Subject: Robot for our new floor-care dock

Hello,

We sell cleaning appliances to households, and our self-emptying dock is finished. We now need the robot that lives in it: a battery robot that vacuums and mops in one pass, in homes with hard floors, rugs and pets. We plan on 300,000 a year.

It should clean 200 m² on a charge and run for three hours in its quiet mode. Rated power is 60 W at 14.4 V, the pack voltage of our range, with 7 kPa of suction at full power. It must pass under furniture that stands 110 mm off the floor, cross 20 mm door sills and keep off stairs. Rugs 6 mm high must stay dry, yet on one side at least it must mop right up to the skirting. Between visits to the dock it should hold 250 ml of dust and 60 ml of water. Owners carry it upstairs, so 4.5 kg at most, and they must be able to clear out hair and wash whatever gets dirty without tools.

The dock fixes the rear: a round body, 350 mm in diameter. Heights are from the floor. Two 20 V charging contacts sit at 46 mm, 15 degrees either side of the rear centreline. On the centreline are a water filler at 33 mm, an infrared link at 50 mm, and a switch at 59 mm that must be pressed 1.5 mm beyond the round. The emptying mouth, 15 mm wide and 37 mm high, meets the left flank 58 mm behind the body's centre, at 46 mm.

The factory cost, without the dock, should stay under 110 dollars. We are plastics moulders with an assembly line. Our toolroom builds moulds with three slides at most, and the line works with hand-held screwdrivers. The battery pack must meet IEC 62133-2, or we can't ship it.

Regards,
Product manager, floor care

The designer's answer:

I start with energy and weight. Three hours from a 14.4 V pack of 5.2 Ah (75 Wh) leaves 25 W on average, so quiet mode must live on that. At full power a 40 W blower leaves 20 W of the 60 W for everything else. I budget 3.7 kg, or 36 N, against the 4.5 kg limit. For 200 m² in three hours with a 169 mm brush, the net speed is 0.11 m/s. Turns and overlaps can easily double that, so I drive at 0.3 m/s.

**Two jobs inside a 350 mm circle**

The dock only fixes the rear, so a square front is possible, and it would take the brush into corners. But its corners would stand 247 mm from the centre, and the robot would need a 495 mm circle to turn in. I keep the front round and add a side brush, whose bristles reach 35 mm past the body.

Dirt must be lifted before the floor is wetted. So the caster, battery and side brush go ahead, the wheels and roller across the middle, and the mops behind. The bin, fan and tank stand above the mops, close to the dock's connections.

For navigation, a camera would be cheaper and lower, but it fails in the dark under a sofa. A spinning lidar brings the height from 80 mm to 96.5 mm, which the 110 mm gap allows. Its cap stands on four blades, edge on to the beam. Each 3.2 mm blade hides the laser for about 8 degrees of the turn and partly covers the receiver for a while; the map is to be tested with these gaps. A knock slides the cap 1.8 mm onto a switch.

**Wet at the skirting, dry on the rug**

Two spinning pads of 130 mm, with their centres 131 mm apart, end 44 mm short of the body's side. Larger fixed pads don't solve it: with an 87 mm radius at the same distance aft, they would stick out about 40 mm behind the round body. So the right gearbox swings on a chassis post. A 48 mm arm and 62 degrees bring the pad 5 mm past the side. A straight slide would do the same, but needs two rails that stay free in dirty water. The swing motor's clutch slips at 0.15 N m; through 40:12 teeth that is 0.5 N m, or about 10 N at the spindle, so a knocked pad gives way.

The cost aim decides the lift. A lifting motor for each pad means two more motors, gear trains and drivers. Instead, reversing the spin motor drives a carrier up two helical ramps, 10 mm in 120 degrees. A felt ring must hold the carrier back: about 1 N of wet pad on a 30 mm lead needs 1 × 30 / 2π = 5 N mm, before friction. Felt wears, so a garter spring keeps it pressed.

With 5 N on a pad, friction of 0.6 and a mean radius of 46 mm, spinning takes 0.14 N m. A brushed 370 motor through 35:1 is rated for 0.15 N m there, with 0.5 N m at peak. That is only 8% in hand on a guessed friction, so the torque must be measured on wet floors, and the ratio raised if it falls short.

**Grip without lifting the mops**

The weight is shared between tyres, caster, roller and pads. If each tyre took 18 N, nothing would be left for the pads, so I aim for about 10 N. The tyre's axle is 57.5 mm behind the arm's pivot and the spring pulls 25 mm above it: 10 × 57.5 / 25 = 23 N of spring. The rated 0.22 N m on a tyre of 35 mm radius gives 6.3 N, about what 10 N of load can grip. The 0.8 N m peak is for sills, where the load rises. At 0.3 m/s the wheel turns at 82 rpm and, through 57:1, the motor at about 4,600 rpm, so a 6,000 rpm brushed motor has speed in hand; a brushless hub motor would cost more and gain nothing here.

The motor lies in the arm's pivot, so it only turns on its own axis as the wheel drops. With all 36 N on one wheel, the 688 bearing sees 36 × 24 / 18 = 48 N, which is little beside its static rating of over 500 N. The arm is PA6-GF30, because the spring never lets go and an unfilled plastic would creep.

The belly clears the floor by 7 mm. Lying on a 20 mm sill, the body is 13 mm up, or 20 mm where the caster's wheel stands on it; the wheels drop 27 mm, so they still reach the floor. Ahead, the cover rises in a 23-degree cone, then a 50-degree bevel up to 18 mm. The bumper's strip starts at 19 mm.

**Dirt from floor to dock**

The roller unit floats on two trailing arms, from 1.7 mm below the floor to 6 mm above it. A fixed roller would lose the floor in every joint and dig into rugs. A 385 motor turns it at 1,300 rpm through 7.2:1. A silicone bellows joins its spout to the bin. From there the air passes 24 pleats (48 × 18 × 34 mm, 290 cm²) to the blower. The emptying duct is a closed, gasketed tube, so the dock doesn't draw air from the body.

**What the toolroom and the line allow**

At 300,000 a year, nearly everything is injection moulded. The chassis, covers and bumper are PC-ABS, for stiffness and knocks. The chassis opens straight up and down, with no slide. The bin has openings on three sides and so uses up all three slides; the catches for its lid are therefore drawn from its rim. Gears are acetal running on PA6. All but the swing's open pair sit in closed, greased cases, the intermediate ones on steel pins. Tyres, roller fins and brush arms are moulded over their hard cores. In the side brush's hub this rubber also forms a lip, which snaps over the head of a screw in the drive shaft; a screw through the hub would need a tool each time hair has to come out. The lip's hole is 4.7 mm wide and the head 5.5 mm, so the rubber stretches by 17% and the brush pulls off by hand. Silicone seals are pressed and foam gaskets die-cut. The charging plates are stamped brass, nickel plated, and the tank is welded PP.

I buy motors, blower, pump, sensors, bearings and the protected pack. One main board sits above the battery, with its sockets along the edges. Leads have slack at the roller and at the swinging mop, and the cable holes pass their plugs, so each module arrives tested. Water tubes stay behind the boards.

The line fits caster, wheels and roller unit from below, then gearboxes, ducts, fan, tank, board and lidar from above. Rear panel, bin and top follow, then the bumper with its strip, and last the battery and bottom cover. The roller, brush and pads go on at the end. Thread-forming screws suit the hand drivers. Changing the battery means pulling off the side brush and removing the bottom cover, six screws in all.

**Check against the brief**

- Furniture gap: met, 96.5 mm. Rear diameter: met, 350 mm; the length is 353 mm with bumper and switch nub.
- Dock connections: met, with contacts at 46 mm and 15 degrees, filler at 33 mm, link at 50 mm, switch nub at 59 mm and 1.5 mm out, and a 15 × 37 mm mouth 58 mm aft at 46 mm.
- Mass: met by estimate, 3.7 kg; to be weighed.
- Three hours, 60 W, and 7 kPa behind a loaded filter: to be tested. The 14.4 V is met. Without the blower, the drives' rated outputs alone add up to 17.9 W, so with motor losses they exceed the 20 W beside the blower; the real loads of both modes are to be worked out before release, and the motors changed if they don't fit.
- 200 m²: to be tested. 0.3 × 0.169 × 10,800 s is 548 m² before overlaps and turns.
- Sills: missed on a sharp 20 mm edge. It meets the strip's chamfer and pushes the bumper in first; an eased edge should pass, which is to be tested. Before release the strip's underside must rise from 19 mm to above 20 mm, and the cover's bevel with it; the room this takes from the deck is to be worked out, and the climb tested.
- Stairs: four cliff sensors; to be tested.
- Dry rugs: the pile hangs 2 mm longer when free, which leaves 8 mm of the 10 mm lift for a 6 mm rug. Met at full lift if the body stays level, for which its centre of gravity must be shown to lie ahead of the tyres' axle; the felt's drag over its life is to be tested.
- Skirting: the pad reaches 5 mm past the body, so the robot must follow the wall that closely; to be tested.
- Dust: met by volume, about 285 ml beside the filter; how far it fills before the suction drops is to be tested. Water: met, about 75 ml.
- No tools: met for roller, bin, filter, pads and side brush. The pull that frees the side brush is to be tested, by hand and against rug fringes. The caster's wheel snaps out with its axle; if fingers can't free it, the snap must be eased.
- Three slides and hand drivers: met.
- IEC 62133-2: to be shown by the pack's certificate.
- Cost: not costed; a priced parts list against the 110 dollars is due before release. Brushed motors, the lift without motors of its own and moulded gear cases serve it.

The model doesn't have the change due before release yet: it still has the strip's underside at 19 mm and the bevel at 18 mm.

design.py (build123d, millimetres) builds the pieces and their assembly, and ends with product, the parts list, where each made piece names the folder of its shop programs. Its other words: bodies: what moves as one, the first standing still; joins: how the copies of a body hold; joints: a tree, each at 0 in the pose drawn; stops: copies that meet at the end of a range; couples: gears, screws, belts and cables; followers: pushed along until they touch; rolls: how it runs on the floor; springs: their two ends; cables: drawn only; order: each copy with the way it comes from, and how far; show: about six seconds of the product at work; along: threaded on before the wire is fixed; bends: pressed aside as the other moves; limbs: a latch, tab or flap that bends as part of its piece; yearly: how many are made in a year; spec: the ratings, loads, sizes and flows of such a product; drives: what moves each axis. Part 1 of 5:

FILE: design.py
"""Robot vacuum and mop. The front is -y, the robot's left is +x. Angles in plan count from +x."""
import math

from build123d import *

# The dock, which charges, empties, fills and washes the robot, is left out

FRAME, WALL, THIN, DRAFT, DEEP = 2.5, 2, 1.6, 1, 0.6  # walls; draft in degrees, and on deep walls
SIDES = (1, -1)  # left, right
PILOT, CLEAR, BOSS = 2.3, 3.2, 6  # for the 2.9 screw
PILOT_S, CLEAR_S, BOSS_S = 1.7, 2.5, 4.8  # for the 2.2 screw
PIN, PIN_TIGHT, PIN_FREE = 2, 1.98, 2.1  # gear pins
GRIP, PILOT_S_DEEP = 2.6, 5.8  # straight length of a moulded seat; depth of the small pilots
MOTOR_GRIP = 2.5  # under the head of a motor's M2.5 screw, which goes as far again into the motor
GATE_SUNK = 0.5  # room for a pin gate's vestige

# Body
BODY_R, TOP, HEIGHT = 175, 80, 96.5
DECK_LOW, DECK = 21, 23.5  # faces of the chassis deck
DECK_FRONT_R, DECK_REAR_R, SPLIT_Y = 162.3, 172.2, 17  # the rear wall begins at SPLIT_Y
SHELL_LOW, SHELL, SHELL_FRONT_R, SKIRT_Z = 75.3, 77.8, 164.3, 19.5  # top shell
APRON_Z, APRON_Y = 14.5, (22, 60, 104, 114)  # beside the mops the rear wall comes down further
TOP_COVER_R, TOP_EDGE_R = 160, 6.5
FRONT_WALL_TOP, FRONT_WALLS = 68, [(-77, -67), (-50, -32), (-113, -103)]  # behind the bumper, from angle to angle
BELLY_Z, BELLY_R, COVER_R, COVER_REAR_R, COVER_SLOPE = 7, 140, 162.5, 166, 23  # bottom cover: flat, then a cone
SILL_SLOPE, SILL_Z = 50, 18.2  # ahead, the cone's rim is bevelled up to this height, and rides onto a sill behind the bumper's strip
COVER_SCREWS = [(63, -117), (-63, -117), (0, 30), (-103, 28.3)]
COVER_RIM_SCREWS = [(151, 34), (-151, 34)]
COVER_SEAT, COVER_RIM_SEAT, COUNTERBORE = 9.8, 16.5, 7
TOWERS, TOWER_Z = [(s * x, y) for x, y in ((72, -138), (29, 162)) for s in SIDES] + [(132, 102), (-101, 130)], 65  # the last stands clear of the swinging mop
DRAIN = (-132, 102)  # a hole in the deck
TOP_SCREWS, TOP_SCREW_Z = [(s * x, y) for x, y in ((105, -105), (88, -50), (52, 108)) for s in SIDES], 72.4
LOW_ROOF, SLEEVE_ROOF, HINGE_ROOF, MOTOR_ROOF, WHEEL_ROOF = 50, 61.5, 66.5, 70.3, 72.5  # undersides of the wells' roofs
TUNNEL_X, TUNNEL_Y = 108.5, (-46, 23)

# Bumper, about its own centre
BUMPER_Y, BUMPER_TRAVEL, BUMPER_SKEW, BUMPER_END, BUMPER_LOW = -1.5, 4, 1.2, 15.8, 20.8
STRIP_Z, STRIP_R, STRIP_SEAT, BUMPER_BOSS_Z = 19, 163.5, 21, (22.6, 31)
STRIP_SCREW_R, STRIP_SCREW_ANGLES = 169, (13.7, 28.6, 56.5, 86.4)  # each side of the front
WINDOW, WINDOW_Z, WINDOW_Y = (63, 27), 48.5, -167.4
SCOOP_R, SCOOP_Y, SCOOP_FLARE, SCOOP_CORNERS = 270, -169.3, 30, ((56.5, 35, 4), (48, 64, 13))
GUIDE_PEG, GUIDE_D = (84, -129), 4
BUMP_SPRING, BUMP_SPRING_L = (92, -129.6, 37), 14  # its seat on the chassis
BUMP_SWITCH, SWITCH_L, SWITCH_T, SWITCH_PITCH = (86, -131), 12.8, 5.8, 6.5  # they trip at 3 of the travel, and a full skew gives the near one 3.5
HOOK_ANGLES = (-72, -38, 0, 38, 72)

# Floor sensors
CLIFF_R, CLIFF_ANGLES, CLIFF_WINDOW, CLIFF_Z = 154.5, (-65, -18.6, 18.6, 65), (22, 8.5), 16
CLIFF_BODY, NEST_Z = (24, 10), 19  # the sensors lie in nests under the deck
CLIFF_PLATE_T, SENSOR_HOLE = 1.4, (9, 6)  # backs the outer two, under the wheels' wells; passes a sensor's plug
CARPET, CARPET_D, CARPET_Z = (-35, -127), 12, 14

# Caster
CASTER, CASTER_HOLE, CASTER_R, CASTER_TOP = (0, -133), 50, 23.5, 20
CASTER_TRAIL, CASTER_WHEEL_R, CASTER_WHEEL_W, CASTER_AXLE = 8, 11, 22, 3
STEM_D, STEM_Z, CASTER_BOSS_Z = 4, 23.6, (32, 42)

# Wheels. An arm's own frame: origin on the pivot in the motor's face, x aft, y up, z outboard
TYRE_R, TYRE_W, TRACK, TREAD_BLOCKS, TREAD_DEPTH, RIM_R = 35, 19, 241, 18, 2.5, 28.5
ARM_X, PIVOT_Y, PIVOT_Z, AXLE, ARM_DROP = 131, -53, 44, (57.5, -9), 30
ARM_W, ARM_CUP_R, ARM_CUP_L, SLEEVE_R, SLEEVE_L = 12, 14.3, 29, 17, 41
ARM_SCREWS, HORN, SPRING_X, SPRING_POST_Y = [(-1, -16.3), (30, 19.3), (73, 8)], (0, 25), 138.5, 22
SADDLE_AFT = 22.5  # how far the saddle reaches behind the pivot; its lip there takes the spring's pull
DROP_TURN = PIVOT_Y + SADDLE_AFT + 4  # the drop switch's leads pass behind the saddle
BRACKET_SCREWS, BRACKET_EAR_Z = [(84, PIVOT_Y - 7), (84, PIVOT_Y + 7)], PIVOT_Z + WALL
DROP_SWITCH, DROP_PIN, DROP_LANE, SIDE_WINDOW = (123.5, -38.2), (-6.4, 25.5), 110.4, (118, -73.7)  # a pin on the horn trips the switch in the last 4 degrees of the drop
SPRING_SHELF, RIM_KEYS = (62.7, 65.7), 9
HEX_AF = 6  # drives the hubs

# Gears as (module, teeth); pinions are shifted out and wheels in
SHIFT, BACKLASH = 0.3, 0.12
MOTOR_PINION = (0.5, 12)
WHEEL_GEAR_1, WHEEL_GEAR_2, AXLE_GEAR = ((0.5, 52), (0.6, 14)), ((0.6, 54), (0.8, 13)), (0.8, 44)
STEP_GEAR_1, STEP_GEAR_2 = ((0.5, 40), (0.6, 12)), ((0.6, 36), (0.8, 12))
MOP_GEAR, BRUSH_GEAR, IDLER, SOCKET_GEAR = (0.8, 42), (0.8, 36), (0.6, 30), (0.6, 26)
SWING_PINION, SWING_SECTOR = (0.8, 12), (0.8, 40)
BOX_FLOOR, BOX_RIM, BOX_TOP = 25, 37.2, 39  # the upright gearboxes
OUT_GEAR_Z, GEAR_2_Z, GEAR_1_Z, GEAR_PIN_Z = (25.6, 30.1), 33.5, 36.4, 24

# Roller unit
ROLLER_Y, ROLLER_Z, ROLLER_R, ROLLER_X, FINS, FIN_TWIST = -17, 19, 19, (-88, 81), 8, 100
CORE_D, CORE_WALL, SQUARE_AF = 20, 2, 7
CHAMBER_R, FLANGE_Z, HOUSING_X = 20, (9.2, 11.2), (-105, 84)
FLOAT_Y, FLOAT_Z, FLOAT_X, FLOAT_D, FLOAT_RISE, FLOAT_DROP = -82, 18, (78, 84), 5, 5.3, 1.5  # the roller rests on the floor, and can sink 1.7 below it
SPOUT_X, SPOUT_Z, SPOUT, SPOUT_END = -4, 31.5, (48, 16), 8.5
INLET, INLET_R, INLET_Z, INLET_PLATE, INLET_Y, SPIGOT_Y = (45, 13), 2.5, 34.5, (58, 23.6), (23.2, 25.2), 19.5  # the bellows' frame, halfway up the spout's travel
BEAD, BEAD_L = 0.8, 1.2  # round the mouths of the spout and the spigot
ROLLER_MOTOR, END_SCREWS = (25, 28.3), [(-25, 1), (25.5, -1)]  # from the roller's axis
GUARD_X, GUARD_Y, GUARD_Z, MOUTH_Y = 105, (-41, 19), 3.8, (-33, 0.5)
GUARD_TEETH, LIP_LUGS, LATCHES, FRONT_HOOKS = (-57, -21.5, 14, 49.5), (-68, -27.5, 20, 60.5), ((-51, 1), (43.5, -1)), (-62, 55)
LATCH_W, LATCH_HOOK, LATCH_BARB, GUARD_PEGS = 2.4, (10, 14), 0.8, [(70, 16.4), (-70, 16.4)]

# Side brush
BRUSH, BRUSH_R, BRUSH_ARM_R, BRUSH_HOLE, BRUSH_ARMS, BRUSH_DISH_R = (-113, -94), 64, 36, 33.6, 3, 52
BRUSH_TURN, BRUSH_CONE = 84, ((7.5, 5.2), (12.8, 11.5))
BRUSH_POSTS, BRUSH_LID_SCREWS = [(-21, 12), (27, 10.5)], [(17.5, 7.5), (14.3, -29.4), (-4.5, -18.2)]  # from its axis

# Mops. A gearbox's own frame: origin on the spindle, x along the gear train
MOP_X, MOP_Y, PAD_R, PAD_HOLE, PAD_Z, HUB_D, MOP_BAY_R = 65.5, 94, 65, 35, (4.5, 6), 33, 70.5
MOP_TURN = {1: -11, -1: 174}
MOP_LUG, MOP_NOZZLE = {1: (39, 20.4), -1: (23, 42.5)}, {1: (16.6, -17.3), -1: (13.8, 19.7)}
NOZZLE_D, NOZZLE_HOLE, NOZZLE_Z = 4, 5, DECK_LOW - 1.5  # the nozzles reach through the deck
WATER_RINGS, WATER_HOLE = (20, 28), 3  # the walls of the disc's water channel, and its holes to the pad
PIN_BOSS_D, PIN_BOSS_Z = 4, GEAR_PIN_Z - 1  # under the swing case's gear pins
MOP_LID_SCREWS, LIFT_SENSOR_T = [(-21.6, 0), (59.5, 4), (22, 15.4)], 2.4  # the last also holds the lift's sensor
MOP_LIFT, CAM_ANGLE, CAM_Z, LUG_D, SWING, POST_D = 10, 120, 46, 3, 62, 8  # swung out, the pad reaches 5 past the body's side
CARRIER_D, SLEEVE_D, SHANK_AF, SHANK_TOP, CROWN_Z = 11, 15, 7.6, 27.7, 60
SWING_PINION_ANGLE, SWING_PLATE_Z, SWING_POST = -65, 45, (-100.5, 31)
HOME_R, HOME_EAR_R, HOME_EAR_Z = 13, 21.5, (30, 31.6)  # the swing's home switch, ahead of its pivot

# Lidar
LIDAR, LIDAR_R = (0, -48), 37.5
LIDAR_BASE_Z, LIDAR_POST_R, LIDAR_LEGS, SPIN_MOTOR, LIDAR_LEAD = (67, 68.8), 45.5, (45, 135, 190, 350), (0, 50), (-16.5, 5.9)  # from its axis
BELT_Z, BELT_D, PLATTER_R, PULLEY_R, PLATTER_Z, BEAM_Z, CAP_SKIRT_Z = 72.6, 1.5, 29, 4, 74.4, 86.3, 90.5
CAP_TRAVEL, CAP_FOOT, CAP_TAB, CAP_SWITCH = 1.8, 1.8, (31, 38.6), (-26, 46.6)  # a knock pushes the cap aft, against a spring and onto a switch
INDEX_R, INDEX_TEETH, LIDAR_COIL = 20.8, 15, (34, 27, 1.5)
LIDAR_BOARD, LIDAR_BOARD_Z, LIDAR_BOARD_T, LIDAR_BOARD_HOLES = (46, 18), 56.5, 1, [(s * 19, -2) for s in SIDES]
LIDAR_WIRES, WIRE_PITCH = (17.5, 5), 2.8  # the pads of its leads

# Air and water
BIN_X, BIN_Y, BIN_Z, BIN_NOSE_Y, BIN_HOOK_Y, BIN_CATCH = 72, (27, 71), (DECK, 73.5), 89, 39, 10
FILTER, FILTER_Z, FILTER_DEEP, PLEATS = (64, 38), 49, 18, 24  # 290 cm2 of medium
BIN_PORT, BIN_PORT_AT, PORT_FLAP, PORT_STUDS, INLET_STUDS = (13, 30), (57, 46), (15.6, 36.5, 1), [(s * 3.5, 15.6) for s in SIDES], [(x, 14) for x in (-16, 0, 16)]
FAN, FAN_R, FAN_Z, FAN_POSTS, FAN_OUTLET = (0, 134), 31, (37, 60), [(39, 126), (-39, 126)], (13, 49)
FAN_GASKET, FILTER_GASKET, FILTER_GASKET_R = (44, 32, 3), (68, 42, 2.5), 6
FOAM, FOAM_SQUEEZED, INLET_GASKET_WEB, PORT_GASKET, PORT_GASKET_R, PORT_GASKET_WEB = 3, 2.1, 4, (17, 38.5), 2, 3  # the gaskets at the bin's inlet and at both ends of the emptying duct
DUCT_Y, DUCT_WINDOW, DUCT_WINDOW_R, DUCT_FOAM, DUCT_FOOT, DUCT_GASKET_EDGES = 91.5, (61, 35), 3, 2, DECK + 1.4, (THIN + 1, -1)
DUCT_SCREWS, EMPTY_SCREWS = [(28.4, 108), (-28.4, 108)], [(81.5, 43.4), (146, 70.2)]
TANK_CORNER, TANK_R, TANK_Z, TANK_WALL, TANK_POST = (44.5, 116), 167.8, (DECK + 1.5, 74.3), 1.5, (120.5, 113)
TANK_OUTLET, TANK_INLET_Y, TANK_INLET_Z, TOE_H, OVERFLOW, TANK_FULL, LEVEL_POST = (38.5, 138), 150, 29, 4, (62, 135), 70.8, (46, 109.5)
BARB_L, BARB_BORE = 6, 0.8  # spigots for the 3 x 2 silicone tube
PUMP, PUMP_POST = (95, 33), (99, 43.2)
DUCT_POST_Z, SIDE_POST_Z = 33, 44
VENT_X, VENT_Z, VENT_PITCH, VENTS = (74, 102), 33, 4.5, 8
TAIL_X, TAIL_Z = 36, 13.5
PANEL_X, PANEL_Z, PLATE, PLATE_ANGLE, PLATE_Z, PORT_Z = 62, 62, (24, 14), 15, 46, (33, 50)

# Top and electronics
LID_X, LID_Y, HINGE_Y, HINGE_Z, HINGE_D, LID_OPEN = 80, (21.1, 104), 25, 75.7, 4, 104
KEY, KEY_AT, KEY_TRAVEL, KEY_PLAY, KEY_FLANGE_Z = (24, 13), (14, -118), 0.3, 0.3, 76.3
KEY_BOARD, KEY_BOARD_Z, KEY_SCREW_X, BOARD_HOLE = (76, 20), 69.5, 33, 2.7
BOARD, BOARD_AT, BOARD_Z, BOARD_T, BOARD_HOLES = (140, 62), (0, -99), 56, 1.6, [(s * 65, y) for y in (25, -26) for s in SIDES]
BATTERY, BATTERY_AT, BATTERY_SOCKET, BLADE_PITCH = (135, 38, 38), (0, -86, 11), (14, 6), 5
EYE_POSTS, EYE_Z = [(15, -143), (-15, -143)], 46
SPEAKER, WALL_SENSOR, WALL_SENSOR_POST = (102, -100), (-165, 35, 50), (-156, 46)
BATTERY_PAD, BATTERY_PAD_R, BATTERY_LEAD_X, WHEEL_LEAD, ROLLER_LEAD = (76, 22, 1.5), 3, 53, (82, PIVOT_Y), (44.5, -29)
SOCKET_X, SOCKET_Y = 65, 25.5  # the rows of sockets along the main board's edges
SIDE_ENTRY = {"dock": 12, "wall sensor": 12, "lidar": 12, "lidar motor": 12, "battery": 20}  # these lie flat, under the turret or for want of height; their leads run straight for so far
SOCKETS = {
    **{name: (x, SOCKET_Y) for name, x in (("right mop", -54), ("blower", -40.3), ("swing", -26.5), ("wall sensor", -3.3), ("lidar", 6.7), ("water", 28), ("roller", 39))},
    "dock": (-13.5, SOCKET_Y - 1.5), "lidar motor": (16.2, SOCKET_Y - 1.5), "battery": (BATTERY_LEAD_X, SOCKET_Y - 3),
    **{name: (x, -SOCKET_Y) for name, x in (("right cliff sensor", -54.5), ("right bumper switch", -45), ("carpet sensor", -35), ("obstacle sensor", 0), ("keys", 19), ("speaker", 35), ("left bumper switch", 45), ("left cliff sensor", 54.5))},
    **{name: (SOCKET_X, y) for name, y in (("left wheel", 13), ("left mop", -1.5), ("left side sensors", -15))},
    **{name: (-SOCKET_X, y) for name, y in (("right wheel", 13), ("side brush", -1.5), ("right side sensors", -15))},
}


def polar(r, angle, at=(0, 0)):
    return at[0] + r * math.cos(math.radians(angle)), at[1] + r * math.sin(math.radians(angle))


def bearing_of(a, b):
    return math.degrees(math.atan2(b[1] - a[1], b[0] - a[0]))


def centres(a, b):
    """Centre distance of two gears."""
    return a[0] * (a[1] + b[1]) / 2


def tip(gear):
    return gear[0] * (gear[1] / 2 + 1)


def between(a, ra, b, rb, side):
    """The point ra from a and rb from b, left (1) or right (-1) of the line from a to b."""
    d = math.dist(a, b)
    return polar(ra, bearing_of(a, b) + side * math.degrees(math.acos((ra * ra + d * d - rb * rb) / (2 * ra * d))), a)


def on_mop(side, point):
    """A point of a mop gearbox, in the chassis."""
    return polar(math.hypot(*point), MOP_TURN[side] + bearing_of((0, 0), point), (side * MOP_X, MOP_Y))


def shifted(points, by):
    return [(x + by[0], y + by[1]) for x, y in points]


ORIGIN = (0, 0)
WHEEL_PIN_1 = polar(centres(MOTOR_PINION, WHEEL_GEAR_1[0]), 5)
WHEEL_PIN_2 = between(WHEEL_PIN_1, centres(WHEEL_GEAR_1[1], WHEEL_GEAR_2[0]), AXLE, centres(WHEEL_GEAR_2[1], AXLE_GEAR), 1)
STAGE_1, STAGE_2 = centres(MOTOR_PINION, STEP_GEAR_1[0]), centres(STEP_GEAR_1[1], STEP_GEAR_2[0])
MOP_PIN_2 = (centres(STEP_GEAR_2[1], MOP_GEAR), 0)
MOP_PIN_1 = polar(STAGE_2, -30, MOP_PIN_2)
MOP_MOTOR = polar(STAGE_1, 25, MOP_PIN_1)
BRUSH_PIN_2 = polar(centres(STEP_GEAR_2[1], BRUSH_GEAR), -52)
BRUSH_PIN_1 = polar(STAGE_2, -20, BRUSH_PIN_2)
BRUSH_MOTOR = polar(STAGE_1, 85, BRUSH_PIN_1)
IDLER_PIN = polar(centres(IDLER, SOCKET_GEAR), 75)
ROLLER_PIN = between(IDLER_PIN, centres(STEP_GEAR_1[1], IDLER), ROLLER_MOTOR, STAGE_1, -1)
SWING_PIVOT = on_mop(-1, MOP_LUG[-1])
HOME_EAR = polar(HOME_EAR_R, -90, SWING_PIVOT)
SWING_MOTOR = polar(centres(SWING_PINION, SWING_SECTOR), SWING_PINION_ANGLE, SWING_PIVOT)
CAM_LEAD = MOP_LIFT * 360 / CAM_ANGLE
STRIP_SCREWS = [polar(STRIP_SCREW_R, s * a - 90) for a in STRIP_SCREW_ANGLES for s in SIDES]
CLIFFS = [Pos(polar(CLIFF_R, a - 90)) * Rot(0, 0, a) for a in CLIFF_ANGLES]  # y points inward
LIDAR_POSTS = [polar(LIDAR_POST_R, a) for a in LIDAR_LEGS]
ALONG_X = Plane.YZ  # sketch x is y, sketch y is z, and it rises along +x
ALONG_Y = Plane.XZ  # sketch x is x, sketch y is z, and it rises along -y


# ---------------------------------------------------------------- sketches


def outline(*corners, r=0):
    """A polygon; each corner is rounded by its third number, or by r."""
    with BuildSketch() as sketch:
        Polygon(*[c[:2] for c in corners], align=None)
        for corner in corners:
            if radius := corner[2] if len(corner) > 2 else r:
                fillet(sketch.vertices().sort_by_distance((*corner[:2], 0))[0], radius)
    return sketch.face()


def span(x0, x1, y0, y1, r=0):
    (x0, x1), (y0, y1) = sorted((x0, x1)), sorted((y0, y1))
    return outline((x0, y0), (x1, y0), (x1, y1), (x0, y1), r=r)


def panel(w, h, at=ORIGIN, r=0):
    return span(at[0] - w / 2, at[0] + w / 2, at[1] - h / 2, at[1] + h / 2, r)


def disc(r, at=ORIGIN):
    return Face(Wire.make_circle(r, Plane(origin=(*at, 0))))


def hexagon(af):
    return outline(*[polar(af / math.sqrt(3), 60 * k) for k in range(6)])


def wrapped(*circles):
    """The outline stretched round circles (x, y, r) that are listed anticlockwise."""
    normals = [bearing_of(a, b) - math.degrees(math.acos((a[2] - b[2]) / math.dist(a[:2], b[:2]))) for a, b in zip(circles, circles[1:] + circles[:1])]
    edges = []
    for k, c in enumerate(circles):
        start, end, after = normals[k - 1], normals[k], circles[(k + 1) % len(circles)]
        edges.append(Edge.make_three_point_arc(*[polar(c[2], start + f * ((end - start) % 360), c) for f in (0, 0.5, 1)]))
        edges.append(Edge.make_line(polar(c[2], end, c), polar(after[2], end, after)))
    return Face(Wire(edges))


def link(a, b, r):
    return wrapped((*a, r), (*b, r))


def arc_slot(at, r, start, end, half):
    ends = [Edge.make_three_point_arc(polar(r - half, a, at), polar(half, a + turn, polar(r, a, at)), polar(r + half, a, at)) for a, turn in ((start, -90), (end, 90))]
    return Face(Wire(ends + [Edge.make_three_point_arc(*[polar(r + h, a, at) for a in (start, (start + end) / 2, end)]) for h in (half, -half)]))


def merged(first, *others, less=(), within=None):
    with BuildSketch() as sketch:
        add([first, *others])
        if less:
            add(list(less), mode=Mode.SUBTRACT)
        if within:
            add(within, mode=Mode.INTERSECT)
    return sketch.faces().sort_by(SortBy.AREA)[-1]


def handed(face, side):
    return face if side > 0 else -face.mirror(Plane.YZ)


def teeth(gear, shift):
    """Involute spur teeth, 20 degrees, with one tooth on +x."""
    m, z = gear
    base, root, top = m * z / 2 * math.cos(math.radians(20)), m * (z / 2 - 1.25 + shift), m * (z / 2 + 1 + shift)
    involute = lambda r: math.tan(math.acos(base / r)) - math.acos(base / r)
    thick = m * (math.pi / 2 + 2 * shift * math.tan(math.radians(20))) - BACKLASH / 2
    half = lambda r: math.degrees(thick / (m * z) + involute(m * z / 2) - involute(max(r, base)))
    low = max(root, base) if base - root > 0.05 or base < root else base
    radii, edges = (low, (low + top) / 2, top), []
    foot = root if base - root > 0.05 else low
    for k in range(z):
        a = 360 * k / z
        for s in SIDES:
            edges.append(Edge.make_three_point_arc(*[polar(r, a + s * half(r)) for r in radii]))
            if foot < low:
                edges.append(Edge.make_line(polar(foot, a + s * half(low)), polar(low, a + s * half(low))))
        edges.append(Edge.make_line(polar(top, a - half(top)), polar(top, a + half(top))))
        edges.append(Edge.make_line(polar(foot, a + half(low)), polar(foot, a + 360 / z - half(low))))
    return Face(Wire(edges))


# ---------------------------------------------------------------- features


def prism(face, z0, z1, draft=DRAFT, plane=Plane.XY):
    """The sketch at z0, extruded to z1; it narrows on the way by the draft."""
    way = Vector(0, 0, z1 - z0)
    solid = Solid.extrude(face.moved(Pos(0, 0, z0)), way)
    if draft:
        flanks = [f for f in solid.faces() if f.bounding_box().size.Z > abs(z1 - z0) / 2]
        solid = solid.draft(flanks, Plane(origin=(0, 0, z0), z_dir=way), draft)
    return solid.moved(plane.location)


def pad(face, z0, z1, draft=DRAFT, plane=Plane.XY, mode=Mode.ADD):
    add([prism(f, z0, z1, draft, plane) for f in (face if isinstance(face, list) else [face])], mode=mode)


def pocket(face, z0, z1, draft=DRAFT, plane=Plane.XY):
    pad(face, z0, z1, draft, plane, Mode.SUBTRACT)


def boss(points, d, z0, z1, draft=DRAFT, plane=Plane.XY):
    pad([disc(d / 2, p) for p in points], z0, z1, draft, plane)


def bore(points, d, z0, z1, draft=0, plane=Plane.XY):
    pocket([disc(d / 2, p) for p in points], z0, z1, draft, plane)


def seat(points, d, floor, mouth):
    """A seat for a bearing or a pin: straight where it grips, and opening from there to its mouth."""
    grip = floor + math.copysign(GRIP, mouth - floor)
    bore(points, d, floor, grip)
    bore(points, d, grip, mouth, -4)


def spun(*profile, at=ORIGIN, angle=360):
    """Corners (r, z, rounding) revolved about the upright through at."""
    return Solid.revolve(outline(*profile).moved(Plane.XZ.location), angle, Axis.Z).moved(Pos(*at))


def turned(*profile, at=ORIGIN, mode=Mode.ADD):
    add(spun(*profile, at=at), mode=mode)


def post(points, base, top, d=BOSS, pilot=PILOT, deep=9):
    """A screw post on a wall whose top is at base: the pilot from above, and cored from below if it is tall."""
    boss(points, d, top, base - 0.5, -DEEP)
    bore(points, pilot, top, top - deep)
    if top - base > 12:
        bore(points, d - 2.8, top - deep - 1.5, base - FRAME, -DEEP)


def hook_windows(switch, roof):
    """The moulds reach the barbs of the switches' hooks through these."""
    x, y = switch[0] - SWITCH_L / 2, switch[1]
    return [prism(span(s * (x - 0.1), s * (x + 1.7), y - 1.5, y + 1.5), roof - SWITCH_T - 0.05, roof + FRAME, 0) for s in SIDES]


def switch_holders(switch, roof):
    """Under a roof, left and right: two pegs for a microswitch, and a hook that snaps over its inboard end."""
    x, y, z = switch[0] - SWITCH_L / 2, switch[1], roof - SWITCH_T - 0.05
    boss([(s * switch[0] + t * SWITCH_PITCH / 2, y) for s in SIDES for t in SIDES], 1.96, roof + 1, roof - 4, DEEP)
    hook = outline((x - 0.1, roof + 1), (x - 1.3, roof + 1), (x - 1, z - 1.6), (x - 0.4, z - 1.6), (x + 0.4, z - 0.4), (x + 0.4, z), (x - 0.1, z))
    pad([handed(hook, s) for s in SIDES], -y - 1.5, -y + 1.5, 0, ALONG_Y)
    add(hook_windows(switch, roof), mode=Mode.SUBTRACT)


# ---------------------------------------------------------------- chassis and covers


def wheel_well(side, grow):
    """Plan of a wheel's well, grown by the wall."""
    g = grow
    return handed(outline((TUNNEL_X - g, -73.3 - g, 2 + g), (148 + g, -73.3 - g, 13 + g), (148 + g, 29 + g, 4 + g), (133 + g, 29 + g, 4 - g), (133 + g, 44 + g, 3 + g), (TUNNEL_X - g, 44 + g, 4 + g)), side)


def wells(grow):
    """The rooms that open downward, or with the wall their outsides."""
    g, (front, rear), (x, y, _) = grow, TUNNEL_Y, BATTERY_AT
    rooms = [(span(-120, 120, front - g, rear + g), LOW_ROOF), (span(40 - g, 120, -28 - g, 16 + g, 3 + g), MOTOR_ROOF), (span(40 - g, 120, 0, rear + g, 3 + g), HINGE_ROOF),
             (panel(BATTERY[0] + 1 + 2 * g, BATTERY[1] + 1 + 2 * g, (x, y), 0.5 + g), LOW_ROOF)]
    for side in SIDES:
        rooms += [(wheel_well(side, g), WHEEL_ROOF), (span(side * (77 - g), side * 120, -73.3 - g, -33 + g, 2 + g), SLEEVE_ROOF)]
    return [prism(face, DECK_LOW, roof + min(g, WALL), DEEP) for face, roof in rooms]


def deck_outline():
    rear = merged(disc(DECK_REAR_R), within=span(-200, 200, SPLIT_Y + 2, 200))
    return merged(disc(DECK_FRONT_R), rear, disc(BRUSH_HOLE / 2 + 2.4, BRUSH), within=span(-200, 200, 0.3 - DECK_FRONT_R, 200))  # a flat for the gate


def swing_track(point, half):
    """The arc that a point of the right mop's gearbox sweeps on the deck."""
    p = on_mop(-1, point)
    return arc_slot(SWING_PIVOT, math.dist(SWING_PIVOT, p), bearing_of(SWING_PIVOT, p), bearing_of(SWING_PIVOT, p) + SWING, half)


def spout_opening():
    return prism(panel(INLET_PLATE[0] + 0.8, 8, (SPOUT_X, TUNNEL_Y[1] + 1)), DECK_LOW, INLET_Z + INLET_PLATE[1] / 2 + 0.1, DEEP)


def spring_slots():
    """The suspension springs are hooked on from above, through these; the top shell closes them."""
    return [prism(span(s * (SPRING_X - 3.9), s * (SPRING_X + 3.9), PIVOT_Y - 5, SPRING_POST_Y + 11), WHEEL_ROOF + WALL, SPRING_SHELF[1]) for s in SIDES]


def cliff_plate_outline(side, grow=0):
    """It bridges the front outer corner of a wheel's well, clear of the dropped arm."""
    g = grow
    reach = outline((127 - g, -77), (152, -77), (152, -45 + g), (146 - g, -45 + g), (146 - g, -54.5 + g, 1), (141 - g, -54.5 + g, 1))
    return merged(wheel_well(side, 1.5 + g), within=handed(reach, side))


def make_chassis():
    with BuildPart() as chassis:
        pad(deck_outline(), DECK_LOW, DECK)
        add(wells(FRAME))
        pad([arc_slot(ORIGIN, DECK_FRONT_R - 1.7, *angles, 1.6) for angles in FRONT_WALLS], DECK, FRONT_WALL_TOP, DEEP)
        boss([CASTER], CASTER_HOLE + 2, DECK_LOW, CASTER_BOSS_Z[0] + WALL)
        boss(TOWERS, 10.6, DECK_LOW, TOWER_Z, DEEP)
        add(wells(0), mode=Mode.SUBTRACT)
        bore([CASTER], CASTER_HOLE - 2, DECK_LOW, CASTER_BOSS_Z[0], DRAFT)
        boss([CASTER], 8.4, CASTER_BOSS_Z[0], CASTER_BOSS_Z[1])
        bore([CASTER], STEM_D + 0.2, *CASTER_BOSS_Z)
        bore(TOWERS, 7.4, DECK_LOW, TOWER_Z - WALL, DEEP)
        bore(TOWERS, CLEAR, TOWER_Z - WALL, TOWER_Z)
        # wheel modules: bosses for the bracket, a saddle, the arm's two stops, the spring's post
        for side in SIDES:
            ears = [(side * x, y) for x, y in BRACKET_SCREWS]
            boss(ears, BOSS + 0.4, SLEEVE_ROOF + 1, BRACKET_EAR_Z)
            bore(ears, PILOT, BRACKET_EAR_Z, BRACKET_EAR_Z + 9)
            bore(ears, 3.2, SLEEVE_ROOF + WALL, BRACKET_EAR_Z + 10.5, DRAFT)
            sleeve = prism(disc(SLEEVE_R + 0.01, (PIVOT_Y, PIVOT_Z)), side * 110, side * 130, 0, ALONG_X)
            add([prism(span(side * 112, side * 114.6, PIVOT_Y + y0, PIVOT_Y + y1), WHEEL_ROOF + 1, PIVOT_Z + z, DEEP) - sleeve for y0, y1, z in ((-15, 1, 10), (-1, SADDLE_AFT, 2))])
            y, z, r = arm_circles()[1]
            pad(span(side * 143.1, side * 148.5, PIVOT_Y + y - 1.5, PIVOT_Y + y + 1.5), WHEEL_ROOF + 1, PIVOT_Z + z + r - 0.08, DEEP)
            stop = PIVOT_Y + HORN[1] * math.sin(math.radians(ARM_DROP)) + 3.1
            pad(span(side * 130.4, side * 134.4, stop, stop + 3), 64.5, WHEEL_ROOF + 1, -DEEP)
            pad(outline((stop + 2, WHEEL_ROOF + 1), (stop + 2, 64.6), (stop + 3, 64.6), (stop + 15, WHEEL_ROOF + 1)), side * 131.1, side * 133.7, 0, ALONG_X)
            add(spring_slots()[side < 0], mode=Mode.SUBTRACT)
            pad(span(side * (SPRING_X - 3.5), side * (SPRING_X + 3.5), SPRING_POST_Y - 3, SPRING_POST_Y + 8.5), *SPRING_SHELF, 0)
            boss([(side * SPRING_X, SPRING_POST_Y)], 4.1, SPRING_SHELF[1], SHELL_LOW - 0.3)  # the spring pulls toward its root
            # the roller unit's trunnion lies in a fork
            pad(span(side * (FLOAT_X[0] - 4.3), side * (FLOAT_X[0] - 0.3), FLOAT_Y - 5.2, FLOAT_Y + 5.2), DECK_LOW, FLOAT_Z - FLOAT_D / 2 - 0.1)
            pocket(link((FLOAT_Y, FLOAT_Z), (FLOAT_Y, 5), FLOAT_D / 2 + 0.1), side * (FLOAT_X[0] - 5), side * FLOAT_X[0], 0, ALONG_X)
            # bumper: guide peg and the spring's seat
            boss([(side * GUIDE_PEG[0], GUIDE_PEG[1])], GUIDE_D, DECK_LOW, STRIP_Z - 1)
            x, y, z = BUMP_SPRING
            pad(span(side * (x - 5.5), side * (x + 5.5), y, y + WALL), DECK, z + 4.5, DEEP)
            pad([span(side * (x + s * 3.3), side * (x + s * 5.3), y - 3, y + 1) for s in SIDES], DECK, z + 3.5, DEEP)
            pad(span(side * (x - 4), side * (x + 4), y - 3, y + 1), DECK, z - 3.2, DEEP)
        switch_holders(DROP_SWITCH, WHEEL_ROOF)
        # nests for the floor sensors
        pad([place * panel(CLIFF_BODY[0] + 2.8, CLIFF_BODY[1] + 2.8, r=1.5) for place in CLIFFS] + [disc(CARPET_D / 2 + 1.4, CARPET)], DECK_LOW, NEST_Z)
        pocket([place * panel(CLIFF_BODY[0] + 0.3, CLIFF_BODY[1] + 0.3) for place in CLIFFS] + [disc(CARPET_D / 2 + 0.15, CARPET)], NEST_Z, DECK_LOW)
        pocket([wheel_well(s, WALL) for s in SIDES], DECK_LOW, NEST_Z - 1, -DRAFT)  # the outer two end at the wheels' wells
        pocket([cliff_plate_outline(s, 0.2) for s in SIDES], DECK_LOW, DECK_LOW + CLIFF_PLATE_T, 0)
        # the bottom cover's bosses
        boss(COVER_SCREWS, BOSS + 0.2, DECK_LOW, COVER_SEAT + WALL)
        bore(COVER_SCREWS, PILOT, COVER_SEAT + WALL, DECK_LOW)
        boss(COVER_RIM_SCREWS, BOSS, DECK_LOW, COVER_RIM_SEAT + WALL)
        boss(COVER_RIM_SCREWS, BOSS, DECK_LOW, 29)
        bore(COVER_RIM_SCREWS, PILOT, COVER_RIM_SEAT + WALL, 27.5)
        # posts on the upper side
        lidar, board = shifted(LIDAR_POSTS, LIDAR), shifted(BOARD_HOLES, BOARD_AT)
        post(lidar[:2], LOW_ROOF + WALL, LIDAR_BASE_Z[0])
        post(lidar[2:], DECK, LIDAR_BASE_Z[0])
        boss(board[:2], BOSS, LOW_ROOF + 1, BOARD_Z)
        bore(board[:2], PILOT_S, BOARD_Z, LOW_ROOF + 0.6)
        post(board[2:], DECK, BOARD_Z, BOSS, PILOT_S, PILOT_S_DEEP)
        post(EYE_POSTS, CASTER_BOSS_Z[0] + WALL, EYE_Z)
        post(shifted(BRUSH_POSTS, BRUSH), DECK, BOX_RIM)
        post([on_mop(1, MOP_LUG[1])], DECK, BOX_TOP, POST_D - 0.4)
        post([SWING_PIVOT], DECK, SWING_PLATE_Z, POST_D - 0.53)
        post([SWING_POST], DECK, SWING_PLATE_Z)
        post(FAN_POSTS, DECK, FAN_Z[1])
        post([HOME_EAR], DECK, HOME_EAR_Z[0], BOSS_S, PILOT_S, PILOT_S_DEEP)
        post([PUMP_POST, WALL_SENSOR_POST, LEVEL_POST], DECK, SIDE_POST_Z)
        post([*DUCT_SCREWS, *EMPTY_SCREWS, TANK_POST], DECK, DUCT_POST_Z)
        # fences for the bin, the tank, the speaker and the rear panel
        pad([span(s * 54, s * (BIN_X - 6), BIN_Y[1] + 0.2, BIN_Y[1] + 0.2 + THIN) for s in SIDES], DECK, DECK + 5)
        pad([span(s * (BIN_X - 0.45), s * (BIN_X + 1.8), TUNNEL_Y[1] + 1, 40) for s in SIDES], DECK, LOW_ROOF + 1.5, DEEP)
        pad([span(s * 39, s * 41.2, TUNNEL_Y[1] + 1, BIN_Y[0] + 0.45) for s in SIDES], DECK, LOW_ROOF + 1.5, DEEP)  # the filter's gasket presses the bin onto these
        x, y = TANK_CORNER
        pad([span(x - THIN, x, y + 30, y + 40), span(x + 22, x + 52, y - THIN, y)], DECK, DECK + 3)
        boss([SPEAKER], 35, DECK, DECK + 8)
        bore([SPEAKER], 31.4, DECK + 8, DECK, DRAFT)
        bore([polar(7, 60 * k, SPEAKER) for k in range(6)], 3, DECK_LOW, DECK)
        pad([Rot(0, 0, s * 18) * panel(12, THIN, (0, DECK_REAR_R - 3.4)) for s in SIDES], DECK, DECK + 6)
        # openings
        bore([BRUSH], BRUSH_HOLE - 0.4, DECK_LOW, DECK)
        bore([(MOP_X, MOP_Y)], 24.4, DECK_LOW, DECK)
        bore([on_mop(1, MOP_NOZZLE[1])], NOZZLE_HOLE, DECK_LOW, DECK)
        bore([OVERFLOW, DRAIN], 8, DECK_LOW, DECK)
        pocket([swing_track(ORIGIN, 12.6), swing_track(MOP_NOZZLE[-1], NOZZLE_HOLE / 2)], DECK_LOW, DECK, 0)  # the right mop's spindle and its water nozzle swing in these
        pocket([swing_track(pin, PIN_BOSS_D / 2 + 0.8) for pin in (MOP_PIN_1, MOP_PIN_2)], DECK, PIN_BOSS_Z - 0.5)  # shallow grooves clear the bosses under its gear pins
        add(spout_opening(), mode=Mode.SUBTRACT)
        pocket(span(SPOUT_X - INLET_PLATE[0] / 2 - 3.8, SPOUT_X + INLET_PLATE[0] / 2 + 3.8, TUNNEL_Y[1] + FRAME, INLET_Y[1] + FOAM + 0.3), DECK_LOW, DECK, -DEEP)  # passes the frame's lugs and gasket
        # each cable's hole passes its plug
        pocket([place * panel(*SENSOR_HOLE, r=1) for place in (Pos(*CARPET), *CLIFFS[1:3])], DECK_LOW, DECK, 0)
        pocket([panel(16, 7, (s * (WHEEL_LEAD[0] + 4), WHEEL_LEAD[1]), 1) for s in SIDES], SLEEVE_ROOF, SLEEVE_ROOF + WALL, 0)
        pocket(panel(BATTERY_SOCKET[0] + 0.2, BATTERY_SOCKET[1] + 0.2, (BATTERY_LEAD_X, BATTERY_AT[1])), LOW_ROOF, LOW_ROOF + WALL, 0)
        pocket(panel(9, 8, ROLLER_LEAD, 1), MOTOR_ROOF + WALL, MOTOR_ROOF - 8, 3)
        pocket([panel(18, 10, (s * SIDE_WINDOW[0], SIDE_WINDOW[1]), 1) for s in SIDES], WHEEL_ROOF + WALL, WHEEL_ROOF - 5.5, 3)
    return chassis.part


def make_cliff_plate():
    """The right one is the left, turned over."""
    with BuildPart() as plate:
        pad(cliff_plate_outline(1), 0, CLIFF_PLATE_T, 0)
    return plate.part


def belly(lift=0, reach=180):
    """All that lies above the bottom cover's underside, lifted; the side brush sweeps a shallow dish."""
    z = BELLY_Z + lift
    cone = spun((0, z), (BELLY_R, z, 12), (reach, z + (reach - BELLY_R) * math.tan(math.radians(COVER_SLOPE))), (reach, 90), (0, 90))
    return cone - spun((0, z - 2), (BRUSH_DISH_R + 18, z - 2), (BRUSH_HOLE / 2 + 4, z + 4.5), (0, z + 4.5), at=BRUSH)


def sill_bevel():
    """What the bevel takes off the cover's front rim; it leaves the ring round the side brush whole."""
    rise = math.tan(math.radians(SILL_SLOPE))
    wedge = spun((COVER_R - 3, SILL_Z - 3 * rise), (COVER_R + 1, SILL_Z - 3 * rise), (COVER_R + 1, SILL_Z + rise), angle=180).rotate(Axis.Z, 180)
    return wedge - prism(disc(BRUSH_HOLE / 2 + 4, BRUSH), BELLY_Z, DECK_LOW, DRAFT)


def guard_outline(grow=0):
    g, x, (front, rear), (x0, x1) = grow, GUARD_X + grow, GUARD_Y, ROLLER_X
    return outline((x0 - g / 4, front - g), (x, front - g, 1 + g), (x, rear - 3.5 + g, 1 + g), (x1 + 1 + g, rear - 3.5 + g), (x1 + g, rear + g), (x0 - g, rear + g), (x0 - 1 - g, rear - 3.5 + g), (-x, rear - 3.5 + g, 1 + g), (-x, front + 6.5 - g, 1 + g))


def mop_bay(grow, reach=200):
    """What the bottom cover leaves open for the mops, the right one swung out too."""
    g = grow
    behind = outline((-reach, 43 - g), (-120, 43 - g), (-120, 37 - g), (-MOP_X, 37 - g), (-MOP_X, 63 - g), (MOP_X, 63 - g), (MOP_X, 88 - g), (reach, 88 - g), (reach, 200), (-reach, 200))
    swung = polar(math.hypot(*MOP_LUG[-1]), bearing_of(SWING_PIVOT, (-MOP_X, MOP_Y)) + SWING, SWING_PIVOT)
    return merged(behind, disc(PAD_R + g, swung), *[disc(MOP_BAY_R + g, (s * MOP_X, MOP_Y)) for s in SIDES])


def cover_outline():
    """The bottom cover in plan: round ahead, and cut back behind for the mops."""
    ahead = merged(disc(COVER_R), merged(disc(COVER_REAR_R), within=span(-200, 200, SPLIT_Y + 2, 200)), disc(BRUSH_HOLE / 2 + 2.7, BRUSH))
    return merged(ahead, less=[mop_bay(0)])


def wheel_opening(side):
    return handed(outline((109.5, -43.5, 3), (147, -43.5, 5), (146, 24, 6), (133, 24, 2), (133, 44, 3), (109.5, 44)), side)


def cliff_recess(grow):
    """It flares inward and sideways from the sensor's window."""
    w, h = CLIFF_WINDOW[0] / 2 + 0.7 + grow, CLIFF_WINDOW[1] / 2 + 0.5 + grow
    low = span(-w - 3, w + 3, -h - 0.5, h + 9).moved(Pos(0, 0, BELLY_Z - 1))
    return Solid.make_loft([low.outer_wire(), span(-w, w, -h, h).moved(Pos(0, 0, CLIFF_Z + grow)).outer_wire()], True)


def make_bottom_cover():
    top = DECK_LOW - 0.2
    with BuildPart() as cover:
        pad(cover_outline(), BELLY_Z - 1, top, DRAFT)
        add(prism(merged(disc(179), less=[mop_bay(THIN + 0.3)]), BELLY_Z - 1, top + 1, -DRAFT) & belly(WALL + 0.1, 182), mode=Mode.SUBTRACT)
        add([place * cliff_recess(1.5) for place in CLIFFS])
        boss([CARPET], CARPET_D + 5, BELLY_Z, CARPET_Z + 4)
        boss([CASTER], CASTER_HOLE + 3.2, BELLY_Z, top)
        boss(COVER_SCREWS, COUNTERBORE + 3, BELLY_Z, COVER_SEAT + WALL)
        boss(COVER_RIM_SCREWS, COUNTERBORE + 3.2, BELLY_Z, COVER_RIM_SEAT + WALL)
        pad([span(s * (GUARD_X + 1.6), s * (GUARD_X + 3.4), -60, 27) for s in SIDES], BELLY_Z, top)  # walls between roller and wheels
        pad([span(s * (FLOAT_X[0] - 3.6), s * (FLOAT_X[0] - 1.4), FLOAT_Y - 5, FLOAT_Y + 5) for s in SIDES], BELLY_Z, FLOAT_Z - FLOAT_D / 2 - 0.1)  # these close the trunnion forks
        pad([panel(1.3, BATTERY[1] - 2, (x, BATTERY_AT[1])) for x in (-48, -16, 16, 48)], BELLY_Z + 1, BATTERY_AT[2])  # the battery lies on ribs
        pad(span(SPOUT_X - 20, SPOUT_X - 6, INLET_Y[0] + 0.2, INLET_Y[1] - 0.2), BELLY_Z + 1, top, DEEP)  # the bellows' frame stands on this
        add(belly(), mode=Mode.INTERSECT)
        add(sill_bevel(), mode=Mode.SUBTRACT)
        add([place * cliff_recess(0) for place in CLIFFS], mode=Mode.SUBTRACT)
        pocket([place * panel(*CLIFF_WINDOW) for place in CLIFFS], CLIFF_Z, CLIFF_Z + 4, 0)
        pocket([guard_outline(1), *[wheel_opening(s) for s in SIDES]], BELLY_Z - 1, top + 1, -DEEP)
        sunk = Pos(0, FLOAT_Y, FLOAT_Z) * Rot(-FLOAT_DROP, 0, 0) * Pos(0, -FLOAT_Y, -FLOAT_Z)
        add(sunk * prism(span(-GUARD_X - 0.7, HOUSING_X[1] + 1, GUARD_Y[0] - 4.5, GUARD_Y[0] + 7), FLANGE_Z[0], FLANGE_Z[1], 0), mode=Mode.SUBTRACT)  # the roller unit's lower stop
        bore([CASTER], CASTER_HOLE, BELLY_Z - 1, top, DRAFT)
        bore([BRUSH], BRUSH_HOLE, BELLY_Z - 1, top + 1)
        turned((0, BELLY_Z), (7.7, BELLY_Z), (5.2, CARPET_Z), (0, CARPET_Z), at=CARPET, mode=Mode.SUBTRACT)
        bore([CARPET], CARPET_D + 0.4, CARPET_Z, top, -DRAFT)
        bore(COVER_SCREWS, COUNTERBORE, BELLY_Z, COVER_SEAT, DRAFT)
        bore(COVER_RIM_SCREWS, COUNTERBORE + 0.3, BELLY_Z, COVER_RIM_SEAT, DRAFT)
        bore(COVER_SCREWS + COVER_RIM_SCREWS, CLEAR, BELLY_Z, top)
    return cover.part


def make_screw_plug():
    with BuildPart() as plug:
        turned((0, -0.7), (COUNTERBORE / 2 + 0.7, -0.7, 0.3), (COUNTERBORE / 2 + 0.7, 0), (COUNTERBORE / 2 + 0.15, 0), (COUNTERBORE / 2 + 0.1, 1.6), (2.9, 1.6), (2.7, 0.3), (0, 0.3))
    return plug.part


def bin_outline(grow=0):
    g, (front, rear) = grow, BIN_Y
    half = [(BIN_X + g, front - g, 4 + g), (BIN_X + g, rear + g, 3 + g), (51 + g / 2, rear + g, 5 - g), (37.5 + g / 2, BIN_NOSE_Y + g, 4 + g)]
    return outline(*[(s * x, y, max(r, 0.4)) for s in SIDES for x, y, r in half[::s]])


def lid_outline(grow=0):
    x = LID_X + grow
    return outline((-x, LID_Y[0] - 4 * grow, 1), (x, LID_Y[0] - 4 * grow, 1), (x, LID_Y[1] + grow, 24 + grow), (-x, LID_Y[1] + grow, 24 + grow))


def shell_rear_openings():
    """Vents on both sides of the rear, and the notch for the rear panel."""
    vents = [link((s * VENT_X[0], VENT_Z + k * VENT_PITCH), (s * VENT_X[1], VENT_Z + k * VENT_PITCH), 1) for k in range(VENTS) for s in SIDES]
    notch = span(-PANEL_X - 0.2, PANEL_X + 0.2, 5, PANEL_Z + 0.2, 4)
    return [prism(vent, -135, -200, -0.5, ALONG_Y) for vent in vents] + [prism(notch, -160, -200, -0.5, ALONG_Y)]


def shell_side_opening(side):
    """The emptying port on the left, the wall sensor's window on the right."""
    face = panel(PORT_GASKET[0] - 2, PORT_GASKET[1] - 1.5, (BIN_PORT_AT[0] + 0.7, BIN_PORT_AT[1]), 2) if side > 0 else panel(12.4, 16.4, WALL_SENSOR[1:], 2)
    return prism(face, side * (155 if side > 0 else 164), side * 200, -0.5, ALONG_X)


def behind_split():
    return prism(span(-210, 210, SPLIT_Y + 1.1, 210), APRON_Z - 1, TOP + 1, -DRAFT)


def above_rim():
    """All above the rear wall's lower edge."""
    front, low_front, low_rear, rear = APRON_Y
    edge = outline((-250, SKIRT_Z), (front, SKIRT_Z), (low_front, APRON_Z), (low_rear, APRON_Z), (rear, SKIRT_Z), (250, SKIRT_Z), (250, 150), (-250, 150))
    return prism(edge, -250, 250, 0, ALONG_X)


def cap_opening(gap):
    """Room for the lidar's cap and its travel."""
    return link(LIDAR, (LIDAR[0], LIDAR[1] + CAP_TRAVEL), LIDAR_R + gap)

def make_top_shell():
    r, rim = BODY_R, TOP_COVER_R + 0.5
    foot = r + 0.7 * (SKIRT_Z - APRON_Z + 1) / (TOP - SKIRT_Z)
    with BuildPart() as shell:
        turned((foot - FRAME, APRON_Z - 1), (foot, APRON_Z - 1), (r - 0.7, TOP, TOP_EDGE_R), (rim + 0.1, TOP), (rim, SHELL_LOW), (rim + WALL, SHELL_LOW), (rim + WALL + 0.1, TOP - FRAME), (r - 0.7 - FRAME, TOP - FRAME, TOP_EDGE_R - FRAME))
        add(behind_split() & above_rim(), mode=Mode.INTERSECT)
        pad(merged(disc(rim + 1), merged(disc(SHELL_FRONT_R), within=span(-200, 200, -200, SPLIT_Y + 1))), SHELL_LOW, SHELL, 0)
        pad([span(s * (SHELL_FRONT_R - 4), s * (SHELL_FRONT_R - 1.4), -1, SPLIT_Y) for s in SIDES], SHELL_LOW, DECK + 0.5, 0.5)  # cheeks behind the bumper's ends
        boss(TOWERS, BOSS + 0.4, SHELL, TOWER_Z)
        bore(TOWERS, PILOT, TOWER_Z, SHELL_LOW)
        boss(TOP_SCREWS, BOSS_S + 3.6, SHELL_LOW, TOP_SCREW_Z - THIN)
        bore(TOP_SCREWS, BOSS_S + 0.6, SHELL, TOP_SCREW_Z, DRAFT)
        bore(TOP_SCREWS, CLEAR_S, TOP_SCREW_Z - THIN, TOP_SCREW_Z)
        keys = [(s * KEY_SCREW_X, KEY_AT[1]) for s in SIDES]
        boss(keys, BOSS_S, SHELL_LOW, KEY_BOARD_Z + BOARD_T)
        bore(keys, PILOT_S, KEY_BOARD_Z + BOARD_T, SHELL - 0.9)
        switch_holders(BUMP_SWITCH, SHELL_LOW)
        for side in SIDES:  # saddles for the lid's trunnions
            pad(span(side * (LID_X + 0.5), side * (LID_X + 8), HINGE_Y - 3.9, HINGE_Y + 3.9), SHELL_LOW, HINGE_Z - 3.6)
            pocket(link((HINGE_Y, HINGE_Z), (HINGE_Y, TOP), HINGE_D / 2 + 0.1), side * LID_X, side * (LID_X + 6.4), 0, ALONG_X)
        pocket(merged(bin_outline(1.5), span(-LID_X - 0.5, LID_X + 0.5, HINGE_Y - 6.4, HINGE_Y + 7), panel(2 * BIN_X + 6.4, 18, (0, BIN_HOOK_Y), 2)), SHELL_LOW, SHELL, 0)
        pocket(cap_opening(1.2), SHELL_LOW, SHELL, 0)
        pocket([panel(KEY[0] + 2.6, KEY[1] + 2.6, (s * KEY_AT[0], KEY_AT[1]), 4.3) for s in SIDES], SHELL_LOW, SHELL, 0)
        pad(span(-14.5, 14.5, DECK + 0.1 - BIN_PORT_AT[1], TOP - 4 - BIN_PORT_AT[1]), FOAM_SQUEEZED, FOAM_SQUEEZED + 1.2, 0, port_planes()[1])  # a flat land for the emptying duct's gasket
        add([*shell_rear_openings(), *[shell_side_opening(s) for s in SIDES]], mode=Mode.SUBTRACT)
    return shell.part


def make_top_cover():
    with BuildPart() as cover:
        turned((0, SHELL), (TOP_COVER_R, SHELL), (TOP_COVER_R - 0.05, TOP - 0.4), (TOP_COVER_R - 0.6, TOP), (0, TOP))
        turned((LIDAR_R, TOP - 1), (LIDAR_R + 4.8, TOP - 1), (LIDAR_R + 4.8, TOP), (LIDAR_R + 2.6, TOP + 1.8), (LIDAR_R, TOP + 1.8), at=(LIDAR[0], LIDAR[1] + CAP_TRAVEL / 2))
        pocket(cap_opening(0.8), SHELL, TOP + 2, -DRAFT)
        pocket(merged(lid_outline(0.4), panel(34, 16, (0, LID_Y[1]), 7)), SHELL, TOP, 0)
        pocket([panel(KEY[0] + 0.5, KEY[1] + 0.5, (s * KEY_AT[0], KEY_AT[1]), 3.2) for s in SIDES], SHELL, TOP, 0)
        boss(TOP_SCREWS, BOSS_S, SHELL, TOP_SCREW_Z)
        bore(TOP_SCREWS, PILOT_S, TOP_SCREW_Z, SHELL + 0.6)
    return cover.part


def make_lid():
    with BuildPart() as lid:
        pad(lid_outline(), SHELL, TOP)
        for side in SIDES:
            knuckle = outline((HINGE_Y - 2.6, SHELL), (HINGE_Y - 2.5, HINGE_Z - 2.5, 2.3), (HINGE_Y + 2.5, HINGE_Z - 2.5, 2.3), (HINGE_Y + 2.6, SHELL))
            pad(knuckle, side * (LID_X - 4), side * LID_X, 0, ALONG_X)
            boss([(HINGE_Y, HINGE_Z)], HINGE_D, side * (LID_X - 1), side * (LID_X + 6), 0, ALONG_X)
    return lid.part


def make_key():
    with BuildPart() as key:
        pad(panel(KEY[0] + 2, KEY[1] + 2, r=4), KEY_FLANGE_Z, SHELL - KEY_PLAY)
        pad(panel(*KEY, r=3), SHELL - KEY_PLAY, TOP + 0.3)
        pocket(panel(KEY[0] - 3, KEY[1] - 3, r=1.5), KEY_FLANGE_Z, TOP - 1.3)
        boss([ORIGIN], 3, TOP - 1, KEY_BOARD_Z + BOARD_T + 4.3)
    return key.part


def plate_place(side):
    """z points out of the rear panel, y up."""
    out = polar(1, 90 - side * PLATE_ANGLE)
    return Plane(origin=(*polar(BODY_R - 0.9, 90 - side * PLATE_ANGLE), PLATE_Z), x_dir=(-out[1], out[0], 0), z_dir=(*out, 0))


def make_rear_panel():
    r = BODY_R
    with BuildPart() as rear:
        half = [(TAIL_X, TAIL_Z, 4), (TAIL_X + 9, SKIRT_Z, 4), (PANEL_X, SKIRT_Z), (PANEL_X, PANEL_Z, 3.8)]
        face = outline(*half, *[(-c[0], *c[1:]) for c in reversed(half)])
        add(spun((r - 2.6, TAIL_Z), (r, TAIL_Z), (r - 0.55, PANEL_Z), (r - 3.15, PANEL_Z)) & prism(face, -150, -180, 0, ALONG_Y))
        lap = merged(span(-PANEL_X - 3, PANEL_X + 3, DECK, PANEL_Z + 3, 3), less=[span(-PANEL_X + 1.5, PANEL_X - 1.5, DECK + 1.5, PANEL_Z - 1.5, 2)])
        add(spun((r - 4.8, DECK), (r - 2.6, DECK), (r - 3.1, PANEL_Z + 3), (r - 4.8, PANEL_Z + 3)) & prism(lap, -150, -180, 0, ALONG_Y))
        for z in PORT_Z:  # recesses for the refill valve and the dock receiver
            pad(panel(39.6, 16.2, (0, z), 3), 3.5 - r, 8.5 - r, 3, ALONG_Y)
            pad(panel(39.6, 16.2, (0, z), 3), 3.5 - r, 2 - r, 0, ALONG_Y)
            pocket(panel(37, 13.4, (0, z), 2), -r, 6.7 - r, 3, ALONG_Y)
            bore([(0, z)], 8.15, 6 - r, 9 - r, 0, ALONG_Y)
        pad(panel(8, 2.4, (0, PANEL_Z - 2.6), 1), 1.5 - r, -1.5 - r, 3, ALONG_Y)  # meets the dock's switch
        for side in SIDES:
            pocket(panel(PLATE[0] + 0.6, PLATE[1] + 0.8, r=1), 0, 2, -20, plate_place(side))
            pocket(panel(13, PLATE[1] + 0.3, (plate_place(side).origin.X - side * 0.4, PLATE_Z)), -150, -180, 0, ALONG_Y)
        pocket(panel(13, 5, (0, TAIL_Z), 1), -160, -180, 0, ALONG_Y)
    return rear.part


PLATE_T, PLATE_BEND_R, PLATE_TAB, PLATE_GRIP = 0.5, 0.5, (8, 3), 2.25  # tabs: width, and length turned over behind the panel


def make_charging_plate(straight=0):
    """Its tabs are turned over behind the panel."""
    t, r, (w, foot), half, z = PLATE_T, PLATE_BEND_R, PLATE_TAB, PLATE[1] / 2, -PLATE_GRIP
    end = [(half, -straight), (half - t, -straight)] if straight else [(half, z, r), (half + foot, z), (half + foot, z - t), (half - t, z - t, r + t)]
    tab = [(half, t, r + t), *end, (half - t, 0, r)]
    with BuildPart() as plate:
        pad(panel(*PLATE, r=1), 0, t, 0)
        pocket([panel(w + 2, 2 * (r + t + 1), (0, s * half)) for s in SIDES], 0, t, 0)
        pad(outline(*tab, *[(-c[0], *c[1:]) for c in reversed(tab)]), -w / 2, w / 2, 0, ALONG_X)
    return plate.part


# ---------------------------------------------------------------- bumper


def round_the_front(*profile):
    """A profile (r, z) swept round the front half, with straight ends that flare a degree."""
    face = outline(*profile).moved(Plane.XZ.location)
    arc = Solid.revolve(face.rotate(Axis.Z, 181), 178, Axis.Z)
    return arc.fuse(*[Solid.extrude(face.rotate(Axis.Z, a), (*polar(BUMPER_END, way), 0)) for a, way in ((181, 91), (-1, 89))])


def scoop(depth=0):
    """The shallow recess round the window: a flatter arc for its floor, ramps above and below, and sloping ends with round corners."""
    r, (low, high) = SCOOP_R - depth, (WINDOW_Z - WINDOW[1] / 2 - 1 - depth / 2, WINDOW_Z + WINDOW[1] / 2 + 1 + depth / 2)
    ring = spun((r + 9, low - 4), (r - 0.3, low, 2), (r + 0.2, high, 2), (r + 4, high + 13), (r + 20, high + 13), (r + 20, low - 4), angle=40)
    start = -SCOOP_Y - 7 - depth / math.sin(math.radians(SCOOP_FLARE))
    ends = prism(outline(*SCOOP_CORNERS, *[(-x, *rest) for x, *rest in reversed(SCOOP_CORNERS)]), start, BODY_R + 16, -SCOOP_FLARE, ALONG_Y)
    return ring.rotate(Axis.Z, 250).moved(Pos(0, SCOOP_Y + SCOOP_R, 0)) & ends


def bumper_skin(inset):
    r = BODY_R - inset
    return spun((0, BUMPER_LOW), (r - 0.6, BUMPER_LOW), (r - 2.4, SHELL_LOW), (0, SHELL_LOW))


def window_opening():
    return prism(panel(*WINDOW, (0, WINDOW_Z), 3), -WINDOW_Y - THIN, BODY_R, -DRAFT, ALONG_Y)
